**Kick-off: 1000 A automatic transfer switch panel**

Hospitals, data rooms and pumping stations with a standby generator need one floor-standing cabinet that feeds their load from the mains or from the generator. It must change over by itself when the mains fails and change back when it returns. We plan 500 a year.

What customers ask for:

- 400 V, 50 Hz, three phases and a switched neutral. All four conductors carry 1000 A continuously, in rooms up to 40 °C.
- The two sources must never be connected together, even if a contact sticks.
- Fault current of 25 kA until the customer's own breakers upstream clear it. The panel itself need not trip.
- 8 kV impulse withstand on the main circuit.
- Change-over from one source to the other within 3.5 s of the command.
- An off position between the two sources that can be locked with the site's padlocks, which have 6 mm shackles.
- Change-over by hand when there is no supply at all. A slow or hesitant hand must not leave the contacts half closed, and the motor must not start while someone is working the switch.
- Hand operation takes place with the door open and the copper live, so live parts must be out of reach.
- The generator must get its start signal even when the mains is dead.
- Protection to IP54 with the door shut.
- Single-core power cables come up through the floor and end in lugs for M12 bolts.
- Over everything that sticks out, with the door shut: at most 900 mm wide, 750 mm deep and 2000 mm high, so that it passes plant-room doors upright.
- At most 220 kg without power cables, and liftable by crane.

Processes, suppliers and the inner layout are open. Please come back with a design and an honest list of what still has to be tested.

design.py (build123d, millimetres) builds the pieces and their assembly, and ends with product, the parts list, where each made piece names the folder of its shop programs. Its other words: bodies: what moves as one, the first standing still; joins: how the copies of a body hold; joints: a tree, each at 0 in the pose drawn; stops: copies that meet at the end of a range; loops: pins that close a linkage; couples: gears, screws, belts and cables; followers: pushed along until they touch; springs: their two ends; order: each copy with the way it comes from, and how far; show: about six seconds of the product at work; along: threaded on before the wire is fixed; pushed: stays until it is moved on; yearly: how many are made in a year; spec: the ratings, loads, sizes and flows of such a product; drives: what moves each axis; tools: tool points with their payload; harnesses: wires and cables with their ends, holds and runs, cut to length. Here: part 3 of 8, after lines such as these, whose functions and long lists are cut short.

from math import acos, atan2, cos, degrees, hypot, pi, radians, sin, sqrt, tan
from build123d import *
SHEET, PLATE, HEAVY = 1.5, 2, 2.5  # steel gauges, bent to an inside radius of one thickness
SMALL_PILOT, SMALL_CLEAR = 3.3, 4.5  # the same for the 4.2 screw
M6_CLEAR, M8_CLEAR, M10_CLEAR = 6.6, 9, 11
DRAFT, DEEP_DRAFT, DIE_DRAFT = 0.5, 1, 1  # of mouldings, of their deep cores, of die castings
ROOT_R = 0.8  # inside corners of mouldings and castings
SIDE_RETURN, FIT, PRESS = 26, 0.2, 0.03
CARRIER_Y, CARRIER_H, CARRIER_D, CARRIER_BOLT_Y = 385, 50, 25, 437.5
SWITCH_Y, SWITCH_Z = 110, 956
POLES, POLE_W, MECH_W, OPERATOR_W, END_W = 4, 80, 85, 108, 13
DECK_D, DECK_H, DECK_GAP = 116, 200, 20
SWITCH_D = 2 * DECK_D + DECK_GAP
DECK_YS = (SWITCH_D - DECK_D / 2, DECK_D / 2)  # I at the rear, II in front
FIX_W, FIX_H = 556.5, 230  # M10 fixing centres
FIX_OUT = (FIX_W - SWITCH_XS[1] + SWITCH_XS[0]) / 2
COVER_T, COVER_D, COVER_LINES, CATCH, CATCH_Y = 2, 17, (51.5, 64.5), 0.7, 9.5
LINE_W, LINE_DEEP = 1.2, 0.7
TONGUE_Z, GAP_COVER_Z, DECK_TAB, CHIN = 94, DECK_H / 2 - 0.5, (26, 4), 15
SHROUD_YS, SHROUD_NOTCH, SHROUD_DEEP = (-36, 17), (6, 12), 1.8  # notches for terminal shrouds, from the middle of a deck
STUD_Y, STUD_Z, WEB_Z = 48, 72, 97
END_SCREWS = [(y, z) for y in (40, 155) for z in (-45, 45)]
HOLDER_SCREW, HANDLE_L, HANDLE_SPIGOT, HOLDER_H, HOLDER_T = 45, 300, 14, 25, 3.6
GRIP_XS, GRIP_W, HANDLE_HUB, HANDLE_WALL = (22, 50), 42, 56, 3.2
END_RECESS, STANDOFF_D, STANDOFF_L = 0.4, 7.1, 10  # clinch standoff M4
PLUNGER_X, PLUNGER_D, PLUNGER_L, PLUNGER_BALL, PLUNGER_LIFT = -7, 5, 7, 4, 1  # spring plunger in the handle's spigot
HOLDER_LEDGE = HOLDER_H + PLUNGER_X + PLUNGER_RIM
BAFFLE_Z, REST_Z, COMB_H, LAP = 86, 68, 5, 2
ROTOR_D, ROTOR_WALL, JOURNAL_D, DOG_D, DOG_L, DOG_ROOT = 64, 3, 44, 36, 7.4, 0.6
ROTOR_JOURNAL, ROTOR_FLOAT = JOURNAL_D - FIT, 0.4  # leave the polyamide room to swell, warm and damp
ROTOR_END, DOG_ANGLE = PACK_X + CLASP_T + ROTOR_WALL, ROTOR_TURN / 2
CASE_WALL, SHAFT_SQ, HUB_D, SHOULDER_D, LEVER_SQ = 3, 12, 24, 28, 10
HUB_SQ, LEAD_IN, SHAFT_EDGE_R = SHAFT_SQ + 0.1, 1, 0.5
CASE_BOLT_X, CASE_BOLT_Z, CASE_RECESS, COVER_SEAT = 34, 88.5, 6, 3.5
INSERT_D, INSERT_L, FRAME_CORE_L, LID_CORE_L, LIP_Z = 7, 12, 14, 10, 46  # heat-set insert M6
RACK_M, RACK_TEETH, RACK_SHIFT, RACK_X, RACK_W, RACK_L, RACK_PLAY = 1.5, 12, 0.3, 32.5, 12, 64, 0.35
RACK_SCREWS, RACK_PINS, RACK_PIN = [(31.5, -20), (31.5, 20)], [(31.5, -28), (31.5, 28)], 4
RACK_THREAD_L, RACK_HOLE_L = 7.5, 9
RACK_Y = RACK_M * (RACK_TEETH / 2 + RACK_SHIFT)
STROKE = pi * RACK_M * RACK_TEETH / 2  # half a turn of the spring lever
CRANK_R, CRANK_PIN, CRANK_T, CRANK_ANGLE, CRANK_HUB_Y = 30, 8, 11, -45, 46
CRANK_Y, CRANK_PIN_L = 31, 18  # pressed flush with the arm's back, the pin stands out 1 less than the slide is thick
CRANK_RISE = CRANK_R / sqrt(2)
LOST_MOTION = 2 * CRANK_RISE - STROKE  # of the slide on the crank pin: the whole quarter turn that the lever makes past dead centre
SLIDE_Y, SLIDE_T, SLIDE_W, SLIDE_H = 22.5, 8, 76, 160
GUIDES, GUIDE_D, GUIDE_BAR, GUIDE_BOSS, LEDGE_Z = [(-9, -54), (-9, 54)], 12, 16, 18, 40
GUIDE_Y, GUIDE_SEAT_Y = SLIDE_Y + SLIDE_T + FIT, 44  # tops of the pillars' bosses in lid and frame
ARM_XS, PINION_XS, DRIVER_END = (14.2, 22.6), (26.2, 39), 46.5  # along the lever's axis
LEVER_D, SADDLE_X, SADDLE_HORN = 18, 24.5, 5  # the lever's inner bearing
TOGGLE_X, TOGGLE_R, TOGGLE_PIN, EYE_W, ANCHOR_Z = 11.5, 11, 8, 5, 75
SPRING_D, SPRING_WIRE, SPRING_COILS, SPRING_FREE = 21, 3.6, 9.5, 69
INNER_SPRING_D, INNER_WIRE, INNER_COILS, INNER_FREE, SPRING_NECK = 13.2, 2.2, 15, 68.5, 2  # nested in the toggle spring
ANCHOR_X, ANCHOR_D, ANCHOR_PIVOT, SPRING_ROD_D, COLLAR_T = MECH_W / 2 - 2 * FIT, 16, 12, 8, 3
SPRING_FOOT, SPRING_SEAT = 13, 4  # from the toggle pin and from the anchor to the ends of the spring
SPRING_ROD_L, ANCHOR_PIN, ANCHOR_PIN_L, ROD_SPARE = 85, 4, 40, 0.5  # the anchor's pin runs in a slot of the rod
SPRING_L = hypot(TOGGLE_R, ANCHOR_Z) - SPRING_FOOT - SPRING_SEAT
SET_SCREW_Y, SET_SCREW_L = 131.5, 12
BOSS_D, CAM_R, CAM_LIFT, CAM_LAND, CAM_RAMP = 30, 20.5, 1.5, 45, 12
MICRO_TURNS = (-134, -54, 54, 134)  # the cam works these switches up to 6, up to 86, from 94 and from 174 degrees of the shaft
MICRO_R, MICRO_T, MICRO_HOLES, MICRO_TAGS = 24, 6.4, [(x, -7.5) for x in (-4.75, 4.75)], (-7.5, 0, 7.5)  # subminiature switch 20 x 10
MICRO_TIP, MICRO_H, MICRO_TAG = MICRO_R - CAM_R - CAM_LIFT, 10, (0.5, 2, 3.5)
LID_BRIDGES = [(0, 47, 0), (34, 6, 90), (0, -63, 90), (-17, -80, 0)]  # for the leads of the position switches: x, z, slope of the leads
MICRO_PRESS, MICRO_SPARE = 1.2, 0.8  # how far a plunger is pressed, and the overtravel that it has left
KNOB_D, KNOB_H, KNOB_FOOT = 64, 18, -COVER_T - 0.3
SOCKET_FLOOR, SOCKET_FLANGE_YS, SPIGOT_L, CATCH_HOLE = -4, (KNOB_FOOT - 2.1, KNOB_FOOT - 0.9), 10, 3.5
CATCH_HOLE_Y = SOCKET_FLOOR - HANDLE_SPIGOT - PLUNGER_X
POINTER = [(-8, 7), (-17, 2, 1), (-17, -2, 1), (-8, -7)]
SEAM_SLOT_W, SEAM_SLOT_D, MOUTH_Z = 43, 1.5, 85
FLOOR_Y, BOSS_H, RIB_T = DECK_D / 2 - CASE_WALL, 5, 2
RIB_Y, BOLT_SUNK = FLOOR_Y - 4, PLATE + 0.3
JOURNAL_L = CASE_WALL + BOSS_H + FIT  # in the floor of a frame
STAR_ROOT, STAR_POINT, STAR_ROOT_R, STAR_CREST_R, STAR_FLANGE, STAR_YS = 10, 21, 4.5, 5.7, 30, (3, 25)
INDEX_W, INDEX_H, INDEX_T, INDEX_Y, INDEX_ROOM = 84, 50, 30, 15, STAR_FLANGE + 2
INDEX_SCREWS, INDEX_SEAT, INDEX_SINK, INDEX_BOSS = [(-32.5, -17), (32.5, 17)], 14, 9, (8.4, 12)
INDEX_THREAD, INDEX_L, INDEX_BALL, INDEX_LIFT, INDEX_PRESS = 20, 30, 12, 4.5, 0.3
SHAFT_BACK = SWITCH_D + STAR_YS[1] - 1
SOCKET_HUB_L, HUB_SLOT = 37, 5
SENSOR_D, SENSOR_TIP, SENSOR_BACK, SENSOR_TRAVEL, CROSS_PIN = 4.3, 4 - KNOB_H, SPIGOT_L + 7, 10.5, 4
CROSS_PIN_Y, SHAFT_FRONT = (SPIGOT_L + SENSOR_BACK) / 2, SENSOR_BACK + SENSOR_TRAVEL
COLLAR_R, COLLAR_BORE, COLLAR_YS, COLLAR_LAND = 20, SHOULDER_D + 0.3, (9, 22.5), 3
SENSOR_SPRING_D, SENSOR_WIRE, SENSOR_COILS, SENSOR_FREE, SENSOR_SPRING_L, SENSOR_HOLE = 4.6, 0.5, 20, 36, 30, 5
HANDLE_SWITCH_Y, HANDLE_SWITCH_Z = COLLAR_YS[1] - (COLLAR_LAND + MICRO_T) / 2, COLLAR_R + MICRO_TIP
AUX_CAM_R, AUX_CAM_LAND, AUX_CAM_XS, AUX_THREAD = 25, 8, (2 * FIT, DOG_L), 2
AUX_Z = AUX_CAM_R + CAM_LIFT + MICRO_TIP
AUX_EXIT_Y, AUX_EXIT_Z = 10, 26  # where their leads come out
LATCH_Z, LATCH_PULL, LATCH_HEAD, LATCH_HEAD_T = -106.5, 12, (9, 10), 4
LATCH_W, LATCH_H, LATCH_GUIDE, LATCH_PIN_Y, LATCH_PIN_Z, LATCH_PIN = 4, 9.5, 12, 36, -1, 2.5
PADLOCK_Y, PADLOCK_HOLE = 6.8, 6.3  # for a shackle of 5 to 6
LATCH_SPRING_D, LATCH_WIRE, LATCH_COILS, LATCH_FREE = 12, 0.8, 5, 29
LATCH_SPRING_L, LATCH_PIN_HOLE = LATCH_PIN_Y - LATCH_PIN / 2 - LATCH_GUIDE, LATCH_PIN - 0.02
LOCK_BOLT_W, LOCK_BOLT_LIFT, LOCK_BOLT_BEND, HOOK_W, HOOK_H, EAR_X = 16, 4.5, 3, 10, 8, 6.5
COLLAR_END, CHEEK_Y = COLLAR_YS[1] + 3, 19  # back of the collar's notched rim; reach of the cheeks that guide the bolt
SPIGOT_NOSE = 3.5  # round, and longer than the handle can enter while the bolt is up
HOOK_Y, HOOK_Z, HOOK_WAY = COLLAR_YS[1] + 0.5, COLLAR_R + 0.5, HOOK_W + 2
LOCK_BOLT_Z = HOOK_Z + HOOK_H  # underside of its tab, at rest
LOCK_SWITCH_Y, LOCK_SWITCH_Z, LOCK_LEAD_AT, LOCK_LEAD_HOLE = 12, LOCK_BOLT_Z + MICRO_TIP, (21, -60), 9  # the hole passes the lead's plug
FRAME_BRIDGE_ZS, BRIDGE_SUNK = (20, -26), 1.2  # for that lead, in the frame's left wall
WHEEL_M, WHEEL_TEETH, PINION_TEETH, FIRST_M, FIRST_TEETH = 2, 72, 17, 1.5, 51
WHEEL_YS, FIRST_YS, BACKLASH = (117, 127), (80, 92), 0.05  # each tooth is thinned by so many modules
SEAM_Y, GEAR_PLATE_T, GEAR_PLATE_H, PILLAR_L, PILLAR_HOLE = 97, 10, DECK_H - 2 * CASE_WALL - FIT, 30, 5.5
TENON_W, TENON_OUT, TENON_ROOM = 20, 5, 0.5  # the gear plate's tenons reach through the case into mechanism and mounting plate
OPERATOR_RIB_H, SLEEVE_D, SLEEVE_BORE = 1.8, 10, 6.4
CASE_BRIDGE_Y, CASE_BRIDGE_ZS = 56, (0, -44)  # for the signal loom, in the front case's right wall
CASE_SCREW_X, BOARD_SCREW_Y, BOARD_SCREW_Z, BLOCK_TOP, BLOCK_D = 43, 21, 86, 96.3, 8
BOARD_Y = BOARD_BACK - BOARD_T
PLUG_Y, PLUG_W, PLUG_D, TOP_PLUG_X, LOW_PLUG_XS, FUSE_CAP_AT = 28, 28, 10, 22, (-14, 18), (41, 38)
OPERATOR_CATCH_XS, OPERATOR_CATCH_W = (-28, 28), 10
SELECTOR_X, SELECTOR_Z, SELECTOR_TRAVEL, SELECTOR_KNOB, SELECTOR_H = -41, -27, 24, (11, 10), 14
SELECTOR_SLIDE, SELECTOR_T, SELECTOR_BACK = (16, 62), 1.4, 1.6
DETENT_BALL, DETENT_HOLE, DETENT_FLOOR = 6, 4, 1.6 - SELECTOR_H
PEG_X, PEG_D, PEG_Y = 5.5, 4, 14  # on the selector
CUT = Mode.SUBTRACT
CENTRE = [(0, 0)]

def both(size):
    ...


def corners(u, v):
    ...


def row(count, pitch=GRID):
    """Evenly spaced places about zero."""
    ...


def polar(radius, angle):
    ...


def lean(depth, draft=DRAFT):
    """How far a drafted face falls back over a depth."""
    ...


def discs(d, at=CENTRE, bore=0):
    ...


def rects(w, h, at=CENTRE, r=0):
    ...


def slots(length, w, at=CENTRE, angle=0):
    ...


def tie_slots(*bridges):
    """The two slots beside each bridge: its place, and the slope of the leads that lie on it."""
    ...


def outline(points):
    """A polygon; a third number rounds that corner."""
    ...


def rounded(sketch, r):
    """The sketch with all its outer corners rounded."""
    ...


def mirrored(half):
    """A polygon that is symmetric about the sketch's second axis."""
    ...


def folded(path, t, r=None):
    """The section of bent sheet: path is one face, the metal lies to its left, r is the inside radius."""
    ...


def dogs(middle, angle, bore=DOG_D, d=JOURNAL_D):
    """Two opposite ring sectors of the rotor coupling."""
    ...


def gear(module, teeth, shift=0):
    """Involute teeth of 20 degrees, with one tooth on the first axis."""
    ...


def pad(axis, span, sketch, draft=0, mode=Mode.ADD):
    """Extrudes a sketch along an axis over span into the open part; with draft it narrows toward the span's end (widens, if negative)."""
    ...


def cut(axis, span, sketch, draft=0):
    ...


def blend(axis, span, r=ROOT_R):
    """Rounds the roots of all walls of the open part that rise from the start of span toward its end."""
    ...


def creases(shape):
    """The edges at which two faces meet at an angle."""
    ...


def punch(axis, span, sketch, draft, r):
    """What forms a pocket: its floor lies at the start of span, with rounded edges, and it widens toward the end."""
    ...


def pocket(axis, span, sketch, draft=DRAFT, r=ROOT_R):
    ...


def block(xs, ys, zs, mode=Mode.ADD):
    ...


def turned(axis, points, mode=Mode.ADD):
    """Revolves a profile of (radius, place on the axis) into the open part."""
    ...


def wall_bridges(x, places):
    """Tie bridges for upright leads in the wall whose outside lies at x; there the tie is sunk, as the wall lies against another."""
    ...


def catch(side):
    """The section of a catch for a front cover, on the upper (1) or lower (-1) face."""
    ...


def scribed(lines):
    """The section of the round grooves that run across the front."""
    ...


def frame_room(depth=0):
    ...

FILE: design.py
def frame_tub(rib_x, hub_y, lands, bosses, *edge_r):
    """Half of a mechanism's case, open at y = 0. Its floor is ribbed; lands stay level with the ribs, bosses stand between them."""
    x, y, z = MECH_W / 2, DECK_D / 2, DECK_H / 2
    hub, seats = discs(HUB_D + 2 * CASE_WALL), rects(16, 18, corners(CASE_BOLT_X - 1, CASE_BOLT_Z + 0.5), r=3)
    insert_bosses = rects(14, 12, corners(CASE_BOLT_X, STUD_Z), r=1.5)
    ribs = [rects(RIB_T, DECK_H, [(u, 0) for u in both(rib_x)]),
            rects(MECH_W, RIB_T, CENTRE + [(0, v) for level in (LEDGE_Z, GUIDES[1][1], STUD_Z) for v in both(level)])]
    pad("x", both(x), outline([(0, -z), (y, lean(y) - z, *edge_r), (y, z - lean(y), *edge_r), (0, z)]))
    cut("y", (0, RIB_Y), frame_room(), DEEP_DRAFT)
    cut("y", (RIB_Y, FLOOR_Y), rounded(frame_room(RIB_Y) - [*ribs, hub, seats, insert_bosses, discs(GUIDE_BOSS, GUIDES), *lands], ROOT_R), DEEP_DRAFT)
    pad("y", (FLOOR_Y, FLOOR_Y - BOSS_H), bosses, DRAFT)
    blend("y", (FLOOR_Y, 0), 0.6)
    pad("y", (RIB_Y, hub_y), hub, DRAFT)
    pad("y", (RIB_Y, FLOOR_Y - CASE_RECESS), seats, DRAFT)
    pad("y", (RIB_Y, STUD_Y - INSERT_D / 2 - CASE_WALL), insert_bosses, DRAFT)
    pad("y", (RIB_Y, 0), rects(12, 14.6, corners(CASE_BOLT_X + 0.5, CASE_BOLT_Z + 2.2), r=2), DRAFT)  # hollow posts round the bolts
    cut("y", (0, FLOOR_Y - CASE_RECESS), rects(9, 11.6, corners(CASE_BOLT_X + 1, CASE_BOLT_Z + 2.7), r=1.5), DRAFT)


def insert_cores(length):
    """Pockets behind the bosses of the inserts."""
    return rects(length, 7, corners(MECH_W / 2 - 2.5 - length / 2, STUD_Z), r=1.5)


def frame_openings(notch_y, hub_y, core_l):
    """What both halves have: lips and rebates, bolt holes, bearings, holes for inserts, and the notches on top and below."""
    x, y, z = MECH_W / 2, DECK_D / 2, DECK_H / 2
    edge = x - CASE_WALL
    notches = rects(*SHROUD_NOTCH, [(u, notch_y) for u in both(edge - SHROUD_NOTCH[0] / 2)], r=0.5)
    with BuildPart(mode=Mode.PRIVATE) as steel:
        pad("y", (0, LAP + FIT), rects(CASE_WALL, 30.1, [(u, -LIP_Z) for u in both(edge)]), 2)
        pad("y", (y, y - CASE_RECESS), rects(13, 15, corners(CASE_BOLT_X, CASE_BOLT_Z + 1), r=4), DRAFT)
        pad("y", (y, FLOOR_Y - 0.5), insert_cores(core_l), DRAFT)
        pad("y", (FLOOR_Y - CASE_RECESS, y), discs(5.3, corners(CASE_BOLT_X, CASE_BOLT_Z)))
        pad("y", (hub_y, y), discs(HUB_D + FIT), -DRAFT)
        pad("x", (x - 4, x), discs(JOURNAL_D + FIT))
        pad("y", (0, SEAM_SLOT_D), rects(SEAM_SLOT_W, 8, [(0, v) for v in both(z)]))
        pad("x", both(x), discs(ANCHOR_PIVOT + FIT, [(0, v) for v in both(ANCHOR_Z)]))
        for side in both(1):
            pad("x", (side * x, side * (x - INSERT_L - 1)), discs(INSERT_D, [(STUD_Y, v) for v in both(STUD_Z)]))
            pad("z", (side * z, side * (z - SHROUD_DEEP)), notches, 2)
            pad("z", (side * z, side * (z - LINE_DEEP)), rects(LINE_W, notch_y, [(u, notch_y / 2) for u in both(edge - LINE_W)]))
    pad("y", (0, -LAP), rects(CASE_WALL / 2 - 0.1, 30, [(u, LIP_Z) for u in both(x - 0.75 * CASE_WALL - 0.05)]), 2)
    add(steel.part, mode=CUT)


def guide_bosses(top, floor):
    """The sockets of the guide pillars."""
    pad("y", (RIB_Y, top), discs(GUIDE_BOSS, GUIDES), DRAFT)
    cut("y", (floor, top), discs(GUIDE_D + 0.1, GUIDES), -DRAFT)


def make_mechanism_frame():
    """The outer half of a mechanism's case. The rack's thrust keeps the spring lever in its saddle, which is boxed to the side wall.
    In front it also carries the locking bolt between two braced cheeks, the lock switch and the handle switch; behind, the index housing."""
    x, y, z = MECH_W / 2, DECK_D / 2, DECK_H / 2
    lock_screws, handle_screws = [(u, LOCK_SWITCH_Z - v) for u, v in MICRO_HOLES], [(u, v - HANDLE_SWITCH_Z) for u, v in MICRO_HOLES]
    way, tip, web = LOCK_BOLT_W + 0.3, HOOK_Z - 0.5, CASE_WALL + 2 * lean(RIB_Y)
    inner, outer = SADDLE_X - web / 2, LEDGE_Z + web / 2
    saddle = folded([(x - 1, outer), (inner, outer), (inner, -outer), (x - 1, -outer)], web, 1)
    cheek_z = HOOK_Z + (HOOK_H + 1) / 2
    braces = rects(SADDLE_X - way / 2, RIB_T, [(u, cheek_z) for u in both((SADDLE_X + way / 2) / 2)])
    cheeks = braces + rects(CASE_WALL, HOOK_H + 1, [(u, cheek_z) for u in both((way + CASE_WALL) / 2)])
    lands = [saddle, braces, rects(MECH_W, 20, [(0, MOUTH_Z + 7)]), rects(way + 6, z - HOOK_Z, [(0, (z + HOOK_Z) / 2)]),
             rects(4, z - STUD_Z + 6.5, corners(SADDLE_X + 2, (z + STUD_Z - 6.5) / 2))]
    with BuildPart() as part:
        frame_tub(SADDLE_X, FLOOR_Y - BOSS_H, lands, discs(5.2, handle_screws) + discs(INDEX_BOSS[0] + FIT, INDEX_SCREWS), 1.5)
        pocket("y", (FLOOR_Y - BOLT_SUNK, RIB_Y), rects(SEAM_SLOT_W + 3, 15, [(0, MOUTH_Z + 2.5)], r=2) + rects(way, 17, [(0, MOUTH_Z - 11.5)], r=2))
        pad("y", (RIB_Y, 0), saddle, DRAFT)
        pad("y", (0, -SADDLE_HORN), rects(CASE_WALL, 2 * LEVER_D, [(SADDLE_X, 0)]), 2)
        pad("y", (RIB_Y, y - LOCK_SWITCH_Y), discs(5, lock_screws), DRAFT)
        pad("y", (FLOOR_Y - BOSS_H, y - HANDLE_SWITCH_Y), discs(5, handle_screws), DRAFT)
        pad("y", (RIB_Y, y - CHEEK_Y), cheeks, DRAFT)
        pad("y", (FLOOR_Y - BOSS_H, y - INDEX_BOSS[1]), discs(INDEX_BOSS[0], INDEX_SCREWS), DRAFT)
        guide_bosses(GUIDE_SEAT_Y, FLOOR_Y - BOLT_SUNK)
        frame_openings(-SHROUD_YS[0], FLOOR_Y - BOSS_H, FRAME_CORE_L)
        r = (LEVER_D + FIT) / 2
        cut("x", (inner, inner + web), discs(2 * r) + outline([(0, r), (-SADDLE_HORN, r + 0.3), (-SADDLE_HORN, -r - 0.3), (0, -r)]))
        for top, screws in ((y - LOCK_SWITCH_Y, lock_screws), (y - HANDLE_SWITCH_Y, handle_screws)):
            cut("y", (top, top + 7.5), discs(1.7, screws))
        cut("y", (y - INDEX_BOSS[1], y), discs(SMALL_PILOT, INDEX_SCREWS))
        cut("y", (y - BOLT_SUNK, y), mirrored([(way / 2, tip), (way / 2, MOUTH_Z), (SEAM_SLOT_W / 2, MOUTH_Z, 2), (SEAM_SLOT_W / 2, z)]), -DRAFT)
        cut("y", (y - BOLT_SUNK, RIB_Y), rects(way, HOOK_H + 3, [(0, tip + (HOOK_H + 3) / 2)]), -DRAFT)  # the bolt's tab reaches in here
        cut("x", (-x, 4 - x), discs(LOCK_LEAD_HOLE, [(y - LOCK_LEAD_AT[0], -LOCK_LEAD_AT[1])]))
        wall_bridges(-x, [(y - LOCK_LEAD_AT[0], -v) for v in FRAME_BRIDGE_ZS])
    return part.part


def mortise(origin_y=0):
    """Takes a tenon of the gear plate: close in the line of the gears' thrust, free across the plate."""
    return rects(GEAR_PLATE_T + 2 * TENON_ROOM, TENON_W + FIT, [(SEAM_Y + GEAR_PLATE_T / 2 - origin_y, 0)], r=TENON_ROOM)

def make_mechanism_lid():
    """The inner half. The crank turns in its hub; the cam slide runs on the pillars' bosses and on two ledges behind the rack.
    Outside it holds the wheel covers, and at the rear the position switches and their leads."""
    x, y, top = MECH_W / 2, DECK_D / 2, DECK_H / 2 - lean(DECK_D / 2)
    switch_screws = [tuple(Vector(u, MICRO_R - v).rotate(Axis.Z, turn))[:2] for u, v in MICRO_HOLES for turn in MICRO_TURNS]
    ledges = rects(RACK_W + 5, CASE_WALL, [(x - 1 - (RACK_W + 5) / 2, z) for z in both(LEDGE_Z)], r=1)
    with BuildPart() as part:
        frame_tub(-GUIDES[0][0], CRANK_HUB_Y, [ledges], discs(5, switch_screws))
        pad("y", (RIB_Y, GUIDE_Y), ledges, DRAFT)
        guide_bosses(GUIDE_Y, FLOOR_Y)
        frame_openings(SHROUD_YS[1], CRANK_HUB_Y, LID_CORE_L)
        cut("x", (CASE_WALL + 1 - x, -x), mortise(DECK_YS[1]), -DRAFT)
        pad("y", (y, y + DECK_TAB[1]), rects(DECK_TAB[0], COVER_T, [(0, z) for z in both(top - COVER_T / 2)]), DRAFT)
        cut("y", (FLOOR_Y - BOSS_H, y), discs(1.7, switch_screws))
        cut("y", (y, FLOOR_Y - 0.6), tie_slots(*[(u, -v, slope) for u, v, slope in LID_BRIDGES]), -DRAFT)
        cut("y", (y - 1.4, y), rects(MECH_W, COVER_T + 2 * FIT, [(0, z) for z in both(TONGUE_Z)]))
    return part.part


def pillar_profile():
    """Radius and height."""
    r, bar, end = GUIDE_D / 2, GUIDE_BAR / 2, 2 * FLOOR_Y - BOLT_SUNK - FIT
    low, high = FLOOR_Y - SLIDE_Y + FIT, FLOOR_Y + GUIDE_SEAT_Y - FIT
    return [(r - LEAD_IN, 0), (r, LEAD_IN), (r, low), (bar, low), (bar, high), (r, high), (r, end - LEAD_IN), (r - LEAD_IN, end)]


def make_guide_pillar():
    """Stands on the floor of the lid and reaches into the frame. The cam slide runs on its long end, under the shoulder."""
    profile = pillar_profile()
    with BuildPart() as part:
        turned("z", [(0, 0), *profile, (0, profile[-1][1])])
    return part.part


def star():
    """A root every 90 degrees; each flank is longer than the 31 degrees that the crank pin is free."""
    return outline([(*polar(radius, 90 * k + turn), r) for k in range(4) for radius, turn, r in ((STAR_ROOT, 0, STAR_ROOT_R), (STAR_POINT, 45, STAR_CREST_R))])


def make_index_cam():
    """Journal of the transfer shaft's rear end. Once the contacts have snapped, the balls on its star turn the shaft on to the mark with about 1 N m."""
    with BuildPart() as part:
        pad("y", (-JOURNAL_L, 0), discs(HUB_D))
        chamfer(part.edges().sort_by(Axis.Y)[0], LEAD_IN)
        pad("y", (0, STAR_YS[0]), discs(STAR_FLANGE))
        pad("y", STAR_YS, star())
        cut("y", (-JOURNAL_L, STAR_YS[1]), rects(HUB_SQ, HUB_SQ, r=SHAFT_EDGE_R))
    return part.part


def make_index_housing():
    """Covers the turning end of the transfer shaft, and holds two spring plungers opposite each other, so that they don't load the journal."""
    with BuildPart() as part:
        pad("y", (0, INDEX_T), rects(INDEX_W, INDEX_H))
        cut("y", (0, STAR_YS[1] + 2 * FIT), discs(INDEX_ROOM))
        cut("x", both(INDEX_W / 2), discs(INDEX_THREAD, [(INDEX_Y, 0)]))
        cut("y", (0, INDEX_SEAT), discs(SMALL_CLEAR, INDEX_SCREWS))
        cut("y", (INDEX_SEAT, INDEX_T), discs(INDEX_SINK, INDEX_SCREWS))
    return part.part


def make_index_plunger():
    with BuildPart() as part:
        add(make_ball_sleeve(INDEX_THREAD, INDEX_L, INDEX_BALL, INDEX_LIFT))
        cut("z", (-INDEX_L, 2.5 - INDEX_L), rects(INDEX_THREAD, 2.5))
    return part.part


def make_crank():
    """Drawn with its switch closed."""
    face, shoulder, end, pin = CRANK_Y, CRANK_HUB_Y - FIT, FLOOR_Y - FIT, polar(CRANK_R, CRANK_ANGLE)
    with BuildSketch() as arm:
        Circle(SHOULDER_D / 2 + 2)
        add(slots(CRANK_R + 15, 15, [polar(CRANK_R / 2, CRANK_ANGLE)], CRANK_ANGLE))
        fillet(arm.vertices().filter_by(lambda v: abs(Vector(v).length - SHOULDER_D / 2 - 2) < 0.01 and v.Y < -1), 6)
    with BuildPart() as part:
        pad("y", (face, face + CRANK_T), arm.sketch)
        turned("y", [(0, face), (SHOULDER_D / 2, face), (SHOULDER_D / 2, shoulder), (HUB_D / 2, shoulder), (HUB_D / 2, end - 0.5), (HUB_D / 2 - 0.5, end), (0, end)])
        blend("y", (face + CRANK_T, end), 1)
        cut("y", (face, end), rects(HUB_SQ, HUB_SQ))
        cut("y", (face, end), discs(CRANK_PIN - PRESS, [pin]))
    return part.part


def cam_track(stock=0):
    """The crank pin pushes the slide by one end of a tall window as far as dead centre; from there the springs throw it ahead of the pin,
    whatever the handle does. Then the pin runs idle in the arc."""
    track = CRANK_PIN + 0.4 - 2 * stock
    arc = [Vector(polar(CRANK_R, angle)) - (0, STROKE / 2) for angle in (45, 90, 135)]
    with BuildSketch() as sketch:
        SlotArc(Edge.make_three_point_arc(*arc), track)
        add(rects(CRANK_R - CRANK_RISE + track + 0.4, LOST_MOTION + track, [((CRANK_R + CRANK_RISE) / 2, 0)], r=CRANK_PIN / 2))
    return sketch.sketch


def guide_slots(stock=0):
    return slots(STROKE + GUIDE_D - 2 * stock, GUIDE_D + 0.3 - 2 * stock, GUIDES, 90)


def slide_outline():
    """With the slot that the transfer shaft passes through."""
    wide = LEDGE_Z + STROKE / 2 + 2
    return mirrored([(19, -SLIDE_H / 2, 4), (SLIDE_W / 2, -wide, 10), (SLIDE_W / 2, wide, 10), (19, SLIDE_H / 2, 4)]) - slots(STROKE + 18, 18, angle=90)


def make_cam_slide():
    span = (SLIDE_Y, SLIDE_Y + SLIDE_T)
    with BuildPart() as part:
        pad("y", span, slide_outline())
        cut("y", span, cam_track())
        cut("y", span, guide_slots())
        cut("y", span, discs(RACK_PIN, RACK_PINS))
        with Locations(*[Plane((x, span[1], z), z_dir=(0, 1, 0)) for x, z in RACK_SCREWS]):
            CounterSinkHole(SMALL_CLEAR / 2, SMALL_CLEAR, counter_sink_angle=90)
    return part.part


def lever_arms():
    return slots(2 * TOGGLE_R + 15, 15)


def press_square(size):
    return rects(size + PRESS, size + PRESS, r=1)


def make_rack():
    """Two screws hold it to the slide, and two spring pins take the thrust."""
    pitch, tip, root = pi * RACK_M, RACK_Y - RACK_M, RACK_Y + 1.25 * RACK_M
    wide, narrow = (pitch / 4 + RACK_PLAY / 2 + (RACK_Y - y) * tan(radians(20)) for y in (tip, root))
    with BuildPart() as part:
        block((RACK_X - RACK_W / 2, RACK_X + RACK_W / 2), (tip, SLIDE_Y), both(RACK_L / 2))
        for z in row(15, pitch):
            cut("x", PINION_XS, outline([(tip, z - wide), (root, z - narrow), (root, z + narrow), (tip, z + wide)]))
        cut("y", (SLIDE_Y - RACK_THREAD_L, SLIDE_Y), discs(4, RACK_SCREWS) + discs(RACK_PIN, RACK_PINS))
        cut("y", (SLIDE_Y - RACK_HOLE_L, SLIDE_Y), discs(SMALL_PILOT, RACK_SCREWS))
    return part.part


def pinion_blank():
    """Radius and place on the axis; the corners of both squares are turned to a lead-in."""
    (left, right), start, tip = PINION_XS, ARM_XS[0] + FIT, RACK_Y + RACK_M
    nose, corner = LEVER_SQ / 2 - 0.5, LEVER_SQ / 2 + 2
    return [(nose, start), (corner, start + LEAD_IN), (corner, left), (tip, left), (tip, right), (corner, right), (corner, DRIVER_END - LEAD_IN), (nose, DRIVER_END)]


def make_lever_pinion():
    """A shaft with a square at each end, for the spring lever and for the rotor driver."""
    blank = pinion_blank()
    with BuildPart() as part:
        pad("x", (blank[0][1], DRIVER_END), press_square(LEVER_SQ))
        turned("x", [(0, blank[0][1]), *blank, (0, DRIVER_END)], Mode.INTERSECT)
        pad("x", PINION_XS, gear(RACK_M, RACK_TEETH, RACK_SHIFT))
    return part.part


def make_spring_lever():
    """Two pins for the spring rods on one side; on the other, the journal that turns in the frame's saddle."""
    with BuildPart() as part:
        pad("x", ARM_XS, lever_arms())
        pad("x", (ARM_XS[1], PINION_XS[0]), discs(LEVER_D))
        pad("x", (TOGGLE_X - EYE_W / 2, ARM_XS[0]), discs(TOGGLE_PIN, [(y, 0) for y in both(TOGGLE_R)]))
        cut("x", (ARM_XS[0], PINION_XS[0]), rects(LEVER_SQ, LEVER_SQ, r=ROOT_R))
    return part.part


def make_rotor_driver():
    """Outer journal of the spring lever; its dogs reach the rotor's lugs only 20 degrees past dead centre, when the springs throw it."""
    x = MECH_W / 2
    with BuildPart() as part:
        pad("x", (PINION_XS[1], x), discs(JOURNAL_D))
        pad("x", (x, DRIVER_END), discs(HUB_D))
        pad("x", (x, x + DOG_L), dogs(DOG_ANGLE, DOG_ANGLE))
        blend("x", (x, x + DOG_L), DOG_ROOT)
        cut("x", (PINION_XS[1], DRIVER_END), rects(LEVER_SQ, LEVER_SQ, r=ROOT_R))
    return part.part


def make_spring_rod():
    """Its neck centres the end coil of the toggle spring, and seats the inner spring.
    Out of the case, the end of its slot hangs on the anchor's pin and keeps both springs compressed."""
    r, neck, collar, end = SPRING_ROD_D / 2, SPRING_D / 2 - SPRING_WIRE - 0.15, SPRING_FOOT - COLLAR_T, SPRING_ROD_L
    seat, spare = SPRING_FOOT + SPRING_NECK, ANCHOR_PIN / 2 + ROD_SPARE
    near, far = ANCHOR_Z - TOGGLE_R - spare, hypot(TOGGLE_R, ANCHOR_Z) + spare
    with BuildPart() as part:
        turned("z", [(0, collar - 0.3), (SPRING_D / 2, collar), (SPRING_D / 2, SPRING_FOOT - 0.15), (neck, SPRING_FOOT), (neck, seat - 0.1),
                     (r, seat, 0.3), (r, end - 1), (r - 1, end - 0.1), (0, end)])
        for side in both(1):
            pad("x", (0, side * EYE_W / 2), mirrored([(7, -7, 5), (9, collar + 1)]), DIE_DRAFT)
            pocket("x", (side * 1.2, side * SPRING_D), slots(near - collar, 2.6, [(0, (near + collar) / 2 - 3)], 90), 3 * DIE_DRAFT)  # flutes
            cut("x", (0, side * SPRING_ROD_D), slots(far - near, ANCHOR_PIN + FIT, [(0, (near + far) / 2)], 90), -2 * DIE_DRAFT)
        cut("x", both(EYE_W / 2), discs(TOGGLE_PIN + 0.1))
    return part.part


def make_spring_anchor():
    """Rocks in the frames; the spring bears on its flat and the rod slides through it."""
    with BuildPart() as part:
        pad("x", both(ANCHOR_X - CASE_WALL), discs(ANCHOR_D))
        pad("x", both(ANCHOR_X), discs(ANCHOR_PIVOT))
        cut("z", (-ANCHOR_D, -SPRING_SEAT), rects(SPRING_D + 2, 2 * ANCHOR_D, [(TOGGLE_X, 0)]))
        cut("z", both(ANCHOR_D / 2), discs(SPRING_ROD_D + FIT, [(TOGGLE_X, 0)]))
        cut("x", (ANCHOR_X - ANCHOR_PIN_L - 1, ANCHOR_X), discs(ANCHOR_PIN))
    return part.part


def make_toggle_spring():
    """With their inner springs, a pair gives 8.5 N m where the dogs meet, 15 at most and 10.5 at the end; the greased knives of a deck ask 6 to 8."""
    return make_ring(SPRING_D - 2 * SPRING_WIRE, SPRING_D, SPRING_L)


def make_inner_spring():
    return make_ring(INNER_SPRING_D - 2 * INNER_WIRE, INNER_SPRING_D, SPRING_L - SPRING_NECK)


def mechanism_face(grow):
    """The outline of the mechanism cover, before it is trimmed to its width."""
    x, z, r = MECH_W / 2 + 10, DECK_H / 2 + grow, (MECH_W**2 / 4 + CHIN**2) / (2 * CHIN) + grow
    low = r - z - CHIN - sqrt(r**2 - x**2)
    with BuildSketch() as sketch:
        with BuildLine():
            Polyline((x, low), (x, z), (-x, z), (-x, low))
            ThreePointArc((-x, low), (0, -z - CHIN), (x, low))
        make_face()
        fillet(sketch.vertices(), 5)
    return sketch.sketch


def make_mechanism_cover():
    """Its chin is curved, and holds the guide of the padlock latch."""
    x, end, bolts = MECH_W / 2 - FIT, COVER_D - COVER_T, corners(CASE_BOLT_X, CASE_BOLT_Z)
    with BuildPart() as part:
        add(punch("y", (-COVER_T, end), mechanism_face(COVER_T - lean(COVER_D)), DRAFT, COVER_T + ROOT_R))
        pocket("y", (0, end), mechanism_face(0))
        block(both(x), both(COVER_D), both(DECK_H), Mode.INTERSECT)
        pad("y", (0, CASE_RECESS), discs(12, bolts), DRAFT)
        pad("y", (0, LATCH_GUIDE), rects(LATCH_SPRING_D, LATCH_H + 3.6, [(0, LATCH_Z)], r=4), DRAFT)
        back = part.faces().filter_by(Plane.XZ).sort_by(Axis.Y)[1]
        fillet([edge for root in back.inner_wires() for edge in root.edges()], 0.5)
        pocket("y", (COVER_SEAT, -COVER_T), discs(9.3, bolts), r=0.4)
        cut("y", (0, CASE_RECESS), discs(5.5, bolts))
        cut("y", (-COVER_T, LATCH_GUIDE), rects(LATCH_W + FIT, LATCH_H + FIT, [(0, LATCH_Z)], r=0.5), -DRAFT)
        cut("y", (-COVER_T, 0), discs(HUB_D + 0.6))
        cut("y", (-COVER_T, 0), discs(3.5, [(0, -79)]))
        cut("x", both(x), scribed(COVER_LINES))
        cut("y", (-COVER_T, 0.8 - COVER_T), rects(3, 7, [(0, 43)], r=0.5))  # index of position 0
    return part.part


def socket_head():
    """Pointer with the square socket for the handle."""
    front = 2 - KNOB_H
    with BuildPart() as head:
        pad("y", (front, 0), discs(HUB_D))
        pad("y", (front, KNOB_FOOT), outline(POINTER))
        pad("y", SOCKET_FLANGE_YS, discs(HUB_D + 3))  # anchors the knob
        cut("y", (front, SOCKET_FLOOR), rects(SHAFT_SQ + 0.4, SHAFT_SQ + 0.4, r=0.6))
    return head.part


def make_handle_socket():
    """Its spigot is pressed into the socket hub; the handle's ball drops into the cross hole."""
    with BuildPart() as part:
        add(socket_head())
        pad("y", (0, SPIGOT_L), press_square(HUB_SQ))
        cut("y", (SOCKET_FLOOR, SPIGOT_L), discs(SMALL_CLEAR))
        cut("z", both(HUB_D / 2), discs(CATCH_HOLE, [(0, CATCH_HOLE_Y)]))
    return part.part


def hub_profile():
    """Radius and place on the axis."""
    return [(HUB_D / 2 - 0.5, 0), (HUB_D / 2, 0.5), (HUB_D / 2, JOURNAL_L), (SHOULDER_D / 2, JOURNAL_L), (SHOULDER_D / 2, SOCKET_HUB_L)]


def make_socket_hub():
    """Turns in the front frame and couples the handle socket to the transfer shaft; the sensing pin slides in its square."""
    with BuildPart() as part:
        turned("y", [(0, 0), *hub_profile(), (0, SOCKET_HUB_L)])
        cut("y", (0, SOCKET_HUB_L), rects(HUB_SQ, HUB_SQ))
        cut("z", both(SHOULDER_D / 2), slots(SENSOR_TRAVEL + HUB_SLOT, HUB_SLOT, [(0, CROSS_PIN_Y + SENSOR_TRAVEL / 2)], 90))
    return part.part


def make_sensing_pin():
    """Its tip stands in the handle socket."""
    with BuildPart() as part:
        pad("y", (SENSOR_TIP, SPIGOT_L), discs(SENSOR_D))
        chamfer(part.edges().sort_by(Axis.Y)[0], 0.5)
        pad("y", (SPIGOT_L, SENSOR_BACK), discs(HUB_SQ - FIT))
        cut("z", both(HUB_SQ / 2), discs(CROSS_PIN - PRESS, [(0, CROSS_PIN_Y)]))
    return part.part


def collar_profile():
    (front, back), sleeve = COLLAR_YS, COLLAR_R - CAM_LIFT
    return [(sleeve, front), (sleeve, back - 2 * COLLAR_LAND), (COLLAR_R, back - COLLAR_LAND), (COLLAR_R, COLLAR_END)]


def make_interlock_collar():
    """Its land holds the handle switch closed at any angle of the shaft, until the handle goes in.
    The rim behind the land bars the locking bolt, but for one notch that stands over the bolt at 0."""
    bore = COLLAR_BORE / 2
    with BuildPart() as part:
        turned("y", [(bore, COLLAR_YS[0]), *collar_profile(), (bore, COLLAR_END)])
        block((0, COLLAR_R), (COLLAR_YS[1], COLLAR_END), both(HOOK_WAY / 2), CUT)
        cut("z", both(COLLAR_R), discs(CROSS_PIN - PRESS, [(0, CROSS_PIN_Y)]))
    return part.part


def make_sensing_spring():
    return make_ring(SENSOR_SPRING_D - 2 * SENSOR_WIRE, SENSOR_SPRING_D, SENSOR_SPRING_L)


def make_socket_knob():
    """Moulded over the handle socket."""
    r, foot = KNOB_D / 2, KNOB_FOOT
    socket = socket_head()
    with BuildPart() as part:
        turned("y", [(HUB_D / 2, foot), (20, foot), (20.5, 2.5 - KNOB_H, 1), (r - 2.5, 2.5 - KNOB_H, 1), (r - 0.5, foot), (r + 2, foot),
                     (r + 2, foot - 1.2), (r, -KNOB_H, 2), (18, -KNOB_H, 1), (17.5, foot - 3, 1), (HUB_D / 2, foot - 3)])
        add(socket, mode=CUT)
        pocket("y", (1 - KNOB_H, -KNOB_H - 1), slots(10, 4, [(-20, 0)]), r=0.5)  # index
    return part.part


def end_outline(inset=0):
    return rects(SWITCH_D + COVER_T - 2 * inset, DECK_H + 2 * (COVER_T - inset), [((SWITCH_D - COVER_T) / 2, 0)], r=3 - inset)


def make_padlock_latch():
    """Pulled out, it shows the hole for a padlock."""
    with BuildPart() as part:
        pad("y", (-COVER_T - LATCH_HEAD_T, -COVER_T), rects(*LATCH_HEAD, r=1.5))
        pad("y", (-COVER_T, LATCH_PIN_Y + 4), rects(LATCH_W, LATCH_H, r=0.8))
        cut("x", both(LATCH_W), discs(PADLOCK_HOLE, [(PADLOCK_Y, 0)]))
        cut("x", both(LATCH_W), discs(LATCH_PIN_HOLE, [(LATCH_PIN_Y, LATCH_PIN_Z)]))
    return part.part


def make_latch_spring():
    return make_ring(LATCH_SPRING_D - 2 * LATCH_WIRE, LATCH_SPRING_D, LATCH_SPRING_L)


def make_locking_bolt():
    """Slides behind the cover. The latch's pin runs in the slanting slot of its ear, and the hook of its tab rises into the notch of the interlock collar."""
    face, x, r, tab, pin = 0.1, LOCK_BOLT_W / 2, LOCK_BOLT_BEND, PLATE - LOCK_BOLT_Z, LATCH_Z + LATCH_PIN_Z
    arm, top, low, out = 0.5 - DECK_H / 2, -DECK_H / 2 - LOCK_BOLT_LIFT - 0.1, LATCH_Z - 6, SEAM_SLOT_W / 2 - 2
    root, ear_end = EAR_X + PLATE + r, LATCH_PIN_Y + 5
    slant, run = degrees(atan2(LOCK_BOLT_LIFT, LATCH_PULL)), hypot(LOCK_BOLT_LIFT, LATCH_PULL)
    slot = Pos(LATCH_PIN_Y, pin) * Rot(0, 0, slant) * slots(run + LATCH_PIN + 0.4, LATCH_PIN + FIT, [(FIT - run / 2, 0)])
    with BuildPart() as part:
        pad("x", both(x), folded([(CHEEK_Y, tab), (face, tab), (face, arm)], PLATE, r))
        pad("x", both(HOOK_W / 2), folded([(HOOK_Y, -HOOK_Z), (HOOK_Y, tab), (CHEEK_Y, tab)], PLATE, r))
        pad("y", (face, face + PLATE), outline([(x, arm + 9), (out, arm + 9, 2), (out, LATCH_Z, 2), (out - 6, low), (root, low), (root, top),
                                                (root + 2, top, 1), (root + 2, arm, 1), (x, arm)]))
        pad("z", (low, top), folded([(EAR_X, ear_end), (EAR_X, face), (root + 1, face)], PLATE, r))
        block((EAR_X, EAR_X + PLATE), (LATCH_PIN_Y - LATCH_PULL - 4, ear_end), (pin - LOCK_BOLT_LIFT - 3.5, low))
        cut("x", (EAR_X, EAR_X + PLATE), slot)
    return part.part


def shaft_point(end, inward):
    """Radius and place on the axis of the lead-in that is turned on the corners of the square."""
    return [(SHAFT_SQ / 2 - 0.5, end), (SHAFT_SQ * 0.75, end + inward * 1.5 * LEAD_IN)]


def make_transfer_shaft():
    """The spring of the sensing pin lies in its front end."""
    with BuildPart() as part:
        pad("y", (SHAFT_FRONT, SHAFT_BACK), rects(SHAFT_SQ, SHAFT_SQ, r=SHAFT_EDGE_R))
        turned("y", [(0, SHAFT_FRONT), *shaft_point(SHAFT_FRONT, 1), *shaft_point(SHAFT_BACK, -1)[::-1], (0, SHAFT_BACK)], Mode.INTERSECT)
        cut("y", (SHAFT_FRONT, SENSOR_BACK + SENSOR_SPRING_L), discs(SENSOR_HOLE))
    return part.part


def make_main_wheel():
    """Runs between the decks, with a journal in each mechanism."""
    front, back = DECK_D, DECK_D + DECK_GAP
    with BuildPart() as part:
        pad("y", WHEEL_YS, gear(WHEEL_M, WHEEL_TEETH))
        pad("y", (front + FIT, back - FIT), discs(BOSS_D))
        pad("y", (front - CASE_WALL, back + CASE_WALL), discs(HUB_D))
        cut("y", (front - CASE_WALL, back + CASE_WALL), rects(HUB_SQ, HUB_SQ))
        cut("z", (0, BOSS_D / 2), discs(5, [(0, SET_SCREW_Y)]))
    return part.part


def cam_outline(r=CAM_R, land=CAM_LAND):
    top, foot = r + CAM_LIFT, land + CAM_RAMP
    with BuildSketch() as sketch:
        with BuildLine():
            ThreePointArc(polar(top, -land), (top, 0), polar(top, land))
            ThreePointArc(polar(r, foot), (-r, 0), polar(r, -foot))
            for side in both(1):
                Line(polar(top, side * land), polar(r, side * foot))
        make_face()
    return sketch.sketch


def make_position_cam():
    """Sits on the wheel's boss, keyed by its set screw; the lobe tells both ends, and on which side of 0 the shaft stands."""
    span = (WHEEL_YS[1], DECK_D + DECK_GAP - FIT)
    with BuildPart() as part:
        pad("y", span, cam_outline())
        cut("y", span, discs(BOSS_D - 2 * PRESS))
        cut("z", (0, CAM_R), discs(5.2, [(0, SET_SCREW_Y)]))
    return part.part


def make_microswitch(tags=MICRO_TAGS):
    """Its solder tags are common, make and break."""
    with BuildPart() as part:
        block(both(10), both(MICRO_T / 2), (-MICRO_H, 0))
        for x in tags:
            pad("z", (-MICRO_H - MICRO_TAG[2], -MICRO_H), rects(*MICRO_TAG[:2], [(x, 0)]))
        turned("z", [(0, -3 - MICRO_SPARE), (2.1, -3 - MICRO_SPARE), (2.1, MICRO_PRESS - 2), (1.55, MICRO_PRESS - 2), (1.55, 0), (0, 0)], CUT)
        cut("y", both(MICRO_T / 2), discs(2.4, MICRO_HOLES))
    return part.part


def make_microswitch_plunger():
    """Drawn pressed."""
    with BuildPart() as part:
        turned("z", [(0, -3), (2, -3), (2, -2), (1.5, -2), (1.5, MICRO_TIP, 1.3), (0, MICRO_TIP)])
    return part.part


# ---------------------------------------------------------------- Ends of the switch: x outward from the end face
def make_mounting_plate():
    foot, z, out = CARRIER_Y - SWITCH_Y, FIX_H / 2 + 14, FIX_OUT + 15
    with BuildPart() as part:
        pad("z", both(z), folded([(out, foot), (0, foot), (0, 2)], HEAVY))
        for side in both(1):
            cut("x", (0, HEAVY), outline([(0, side * WEB_Z), (SWITCH_D + 4, side * WEB_Z, 4), (SWITCH_D + 4, side * z), (0, side * z)]))
        cut("x", (0, HEAVY), discs(JOURNAL_D + 16, [(y, 0) for y in DECK_YS]))
        cut("x", (0, HEAVY), discs(M6_CLEAR, [(y + u, v) for y in DECK_YS for u, v in corners(STUD_Y, STUD_Z)]))
        cut("x", (0, HEAVY), discs(STANDOFF_D, END_SCREWS))
        cut("x", (0, HEAVY), mortise())
        cut("x", (0, HEAVY), discs(AUX_THREAD, [(y + u, AUX_Z - v) for y in DECK_YS for u, v in MICRO_HOLES]))
        cut("y", (foot - HEAVY, foot), discs(11, [(FIX_OUT, v) for v in both(FIX_H / 2)]))
    return part.part


def make_auxiliary_cam():
    """Slips over the claws of the last rotor, keyed in their gaps; the end plate keeps it on."""
    with BuildPart() as part:
        pad("x", AUX_CAM_XS, Rot(0, 0, 90) * cam_outline(AUX_CAM_R, AUX_CAM_LAND), DRAFT)
        cut("x", AUX_CAM_XS, discs(ROTOR_JOURNAL + FIT) - dogs(0, DOG_ANGLE - 1, JOURNAL_D - 3, JOURNAL_D + 2), DRAFT)
    return part.part


def make_end_plate():
    """A ribbed tray; its collars sit on the standoffs of the mounting plate."""
    floor, rib, (front, rise), (back, _) = END_W - COVER_T, DOG_L + 0.6, END_SCREWS[1], END_SCREWS[-1]
    ribs = rects(SWITCH_D, 1.2, [((SWITCH_D - COVER_T) / 2, z) for z in row(3, rise)]) + rects(1.2, DECK_H, [(front + k * (back - front) / 2, 0) for k in range(4)])
    with BuildPart() as part:
        pad("x", (0, END_W), end_outline(), DRAFT)
        fillet(part.edges().group_by(Axis.X)[-1], COVER_T)
        cut("x", (0, rib), end_outline(COVER_T), DRAFT)
        cut("x", (rib, floor), rounded(end_outline(COVER_T + lean(rib)) - ribs - discs(STANDOFF_D + 3, END_SCREWS), ROOT_R), DRAFT)
        blend("x", (floor, 0), 0.6)
        block((0, HEAVY + FIT), (SWITCH_D - 3, SWITCH_D), both(WEB_Z + 0.5), CUT)
        cut("x", (STANDOFF_L, rib), discs(STANDOFF_D + 0.4, END_SCREWS), -2)
        cut("x", (END_W, STANDOFF_L), discs(SMALL_CLEAR, END_SCREWS), -DRAFT)
        cut("x", (END_W - END_RECESS, END_W), discs(8.6, END_SCREWS))
        cut("x", (floor, END_W), slots(11, 4, [(AUX_EXIT_Y, z) for z in both(AUX_EXIT_Z)]))
        cut("x", (0, END_W), scribed(COVER_LINES), -DRAFT)
    return part.part


def make_handle_holder():
    """The ball of the handle's spigot drops into a groove of its socket."""
    with BuildPart() as part:
        pad("x", (0, HOLDER_T), rects(40, 106, r=8), 2)
        pad("x", (HOLDER_T, HOLDER_H), rects(2.6, 72), DRAFT)
        for side in both(1):
            cut("y", both(2), outline([(HOLDER_T + 2, side * 36), (HOLDER_H, side * 22), (HOLDER_H, side * 36)]))
        pad("x", (HOLDER_T, HOLDER_H), rects(19, 19, r=3), DRAFT)
        fillet(part.edges().sort_by_distance(((HOLDER_T + HOLDER_H) / 2, 0, 0))[:4], 1.5)  # where the ribs meet the socket
        blend("x", (HOLDER_T, HOLDER_H), 1.2)
        cut("x", (0, HOLDER_H), holder_socket(), -DRAFT)
        chamfer(part.faces().sort_by(Axis.X)[-1].inner_wires()[0].edges(), 1.2)
        cut("x", (HOLDER_LEDGE, 0), holder_grooves(), -DRAFT)
        cut("x", (0, HOLDER_T), discs(SMALL_CLEAR, [(0, z) for z in both(HOLDER_SCREW)]), -2)
    return part.part


def holder_socket():
    return rects(SHAFT_SQ + 0.1, SHAFT_SQ + 0.1, r=0.3)


def holder_grooves():
    return rects(PLUNGER_BALL + 1, SHAFT_SQ + 2 * PLUNGER_LIFT + 0.4, r=0.5)


def grips(inset):
    """The bar of the switch handle, or the room inside it."""
    with BuildPart() as bar:
        pad("x", (GRIP_XS[0], GRIP_XS[1] - inset), rects(HANDLE_L - 2 * inset, GRIP_W - 2 * inset, r=14 - inset), 2)
        fillet(bar.edges().group_by(Axis.X)[-1], 9 - inset)
    return bar.part

def make_switch_handle():
    """Two ribbed grips on a hub, moulded over the spigot."""
    (rim, top), bore = GRIP_XS, HANDLE_HUB - 2 * HANDLE_WALL
    floor, spider = top - HANDLE_WALL, [rects(SHAFT_SQ + 7.6, SHAFT_SQ + 7.6, r=3.5), rects(HANDLE_HUB, 2.8), rects(2.8, HANDLE_HUB)]
    with BuildPart() as hollow:
        add(grips(HANDLE_WALL))
        cut("x", (rim, top), discs(HANDLE_HUB + 0.4), -DRAFT)
        cut("x", (top, rim), rects(RIB_T + 0.4, GRIP_W, [(side * y, 0) for y in (52, 76, 100, 124) for side in both(1)]), DRAFT)
        cut("x", (top, rim), rects(HANDLE_L, RIB_T + 0.4), DRAFT)
        fillet([edge for edge in creases(hollow.part) if edge.center().X > rim + FIT], 0.6)
    with BuildPart() as part:
        turned("x", [(0, 0), (HANDLE_HUB / 2 - 0.3, 0), (HANDLE_HUB / 2, rim), (HANDLE_HUB / 2 - 0.5, top + 0.5, 3), (0, top + 0.5)])
        add(grips(0))
        add(hollow.part, mode=CUT)
        pocket("x", (floor, 0), rounded(discs(bore) - spider, ROOT_R))
        add(make_handle_spigot(), mode=CUT)
    return part.part


def spigot_nose():
    """Radius and place on the axis."""
    r = (SHAFT_SQ - FIT) / 2
    return [(r - LEAD_IN, -HANDLE_SPIGOT), (r, LEAD_IN - HANDLE_SPIGOT), (r, SPIGOT_NOSE - HANDLE_SPIGOT)]


def make_handle_spigot():
    """The handle's plastic runs through its cross hole; the spring plunger is pressed into the other. Its round nose turns idle in a padlocked socket."""
    shoulder = SPIGOT_NOSE - HANDLE_SPIGOT
    with BuildPart() as part:
        pad("x", (shoulder, GRIP_XS[1] - HANDLE_WALL + FIT), rects(SHAFT_SQ, SHAFT_SQ))
        turned("x", [(0, -HANDLE_SPIGOT), *spigot_nose(), (0, shoulder)])
        cut("z", both(SHAFT_SQ / 2), discs(4, [(GRIP_XS[0] + 8, 0)]))
        cut("z", both(SHAFT_SQ / 2), discs(PLUNGER_D - PRESS, [(PLUNGER_X, 0)]))
    return part.part


def make_ball_sleeve(d, length, ball, lift):
    """The body of a spring plunger; its rolled rim keeps the ball."""
    bore, rim = ball / 2 + 0.05, sqrt(lift * (ball - lift))
    with BuildPart() as part:
        turned("z", [(0, -length), (d / 2, -length), (d / 2, 0), (rim, 0), (bore, -0.4), (bore, -ball), (0, -ball)])
    return part.part


# ---------------------------------------------------------------- Motor operator
def operator_room(inset=CASE_WALL):
    return rects(OPERATOR_W - 2 * inset, DECK_H - 2 * inset, r=2 * CASE_WALL - inset)


def operator_tub(closed_end):
    """A tub with a ribbed floor that opens at the seam; slides form its four outer faces."""
    inward = 1 if closed_end < SEAM_Y else -1
    floor, rib = (closed_end + inward * depth for depth in (CASE_WALL, CASE_WALL + OPERATOR_RIB_H))
    ribs = [rects(1.8, DECK_H, [(x, 0) for x in row(2, 40)]), rects(OPERATOR_W, 1.8, [(0, z) for z in row(3, 60)])]
    pad("y", (SEAM_Y, closed_end), rects(OPERATOR_W, DECK_H))
    fillet(edges().filter_by(Axis.X).group_by(Axis.Y)[0 if inward > 0 else -1], 1.5)
    cut("y", (SEAM_Y, rib), operator_room(), DRAFT)
    cut("y", (rib, floor), rounded(operator_room(CASE_WALL + lean(abs(rib - SEAM_Y))) - ribs, 1.2), DRAFT)
    blend("y", (floor, SEAM_Y))
    for side in both(1):
        screws = [(closed_end + inward * (DECK_D / 2 - STUD_Y), z) for z in both(STUD_Z)]
        cut("x", (side * OPERATOR_W / 2, side * (OPERATOR_W / 2 - 5)), discs(SLEEVE_D + 0.3, screws), DRAFT)


def tenon_way():
    """Both halves of the case stand clear of the gear plate's tenons."""
    return rects(OPERATOR_W + 2 * TENON_OUT, TENON_W + 4 * TENON_ROOM)


def make_operator_front():
    x, z = OPERATOR_W / 2, DECK_H / 2
    wall, slot_z = z - 2 * CASE_WALL, SELECTOR_Z - SELECTOR_TRAVEL / 2
    detents = [(SELECTOR_X, SELECTOR_Z - v) for v in (0, SELECTOR_TRAVEL)]
    with BuildPart() as part:
        operator_tub(0)
        pad("y", (SEAM_Y, SEAM_Y + LAP), operator_room(CASE_WALL / 2 + 0.1) - operator_room() - tenon_way(), 2)  # lip
        pad("y", (CASE_WALL, BOARD_Y), discs(3.6, corners(20, 60)), DRAFT)  # rests of the board
        pad("y", (CASE_WALL, CASE_WALL + SELECTOR_BACK), rects(SELECTOR_SLIDE[0] + 5, SELECTOR_TRAVEL + 16, [(SELECTOR_X, slot_z)]))
        for side, plugs in ((1, [TOP_PLUG_X]), (-1, LOW_PLUG_XS)):
            cut("z", (side * z, side * wall), discs(3.5, [(u, BOARD_SCREW_Y) for u in both(CASE_SCREW_X)]), DRAFT)
            cut("z", (side * z, side * wall), rects(PLUG_W + 0.3, PLUG_D + 0.3, [(u, PLUG_Y) for u in plugs]), DRAFT)
            for u in OPERATOR_CATCH_XS:
                pad("x", (u - OPERATOR_CATCH_W / 2, u + OPERATOR_CATCH_W / 2), Pos(DECK_D / 2, 0) * catch(side))
        cut("z", (-z, -wall), discs(12.2, [FUSE_CAP_AT]), DRAFT)
        cut("x", (x, x - 5), slots(2 * (SEAM_Y - LOCK_LEAD_AT[0]) + 6, 6, [(SEAM_Y, LOCK_LEAD_AT[1])]), DRAFT)  # way of the lock lead
        wall_bridges(x, [(CASE_BRIDGE_Y, v) for v in CASE_BRIDGE_ZS])
        cut("z", (z - 0.6, z), rects(44, 14, [(-17, PLUG_Y + 3)]))  # blank for a second plug
        cut("z", (z - 1, z), discs(17, [(-30, 79)], bore=14))  # knockout
        cut("z", (z - 0.5, z), discs(6, [(u, 53) for u in both(CASE_SCREW_X)], bore=3.5))  # marks for the screws of a second board
        cut("y", (0, SELECTOR_BACK), rects(SELECTOR_SLIDE[0] + 0.3, SELECTOR_SLIDE[1] + SELECTOR_TRAVEL + 1, [(SELECTOR_X, slot_z)]))
        cut("y", (0, CASE_WALL + SELECTOR_BACK), rects(PEG_D + 1, PEG_D + SELECTOR_TRAVEL + 2, [(SELECTOR_X + PEG_X, slot_z)]))
        cut("y", (SELECTOR_BACK, SELECTOR_BACK + 1), discs(DETENT_HOLE, detents))
    return part.part
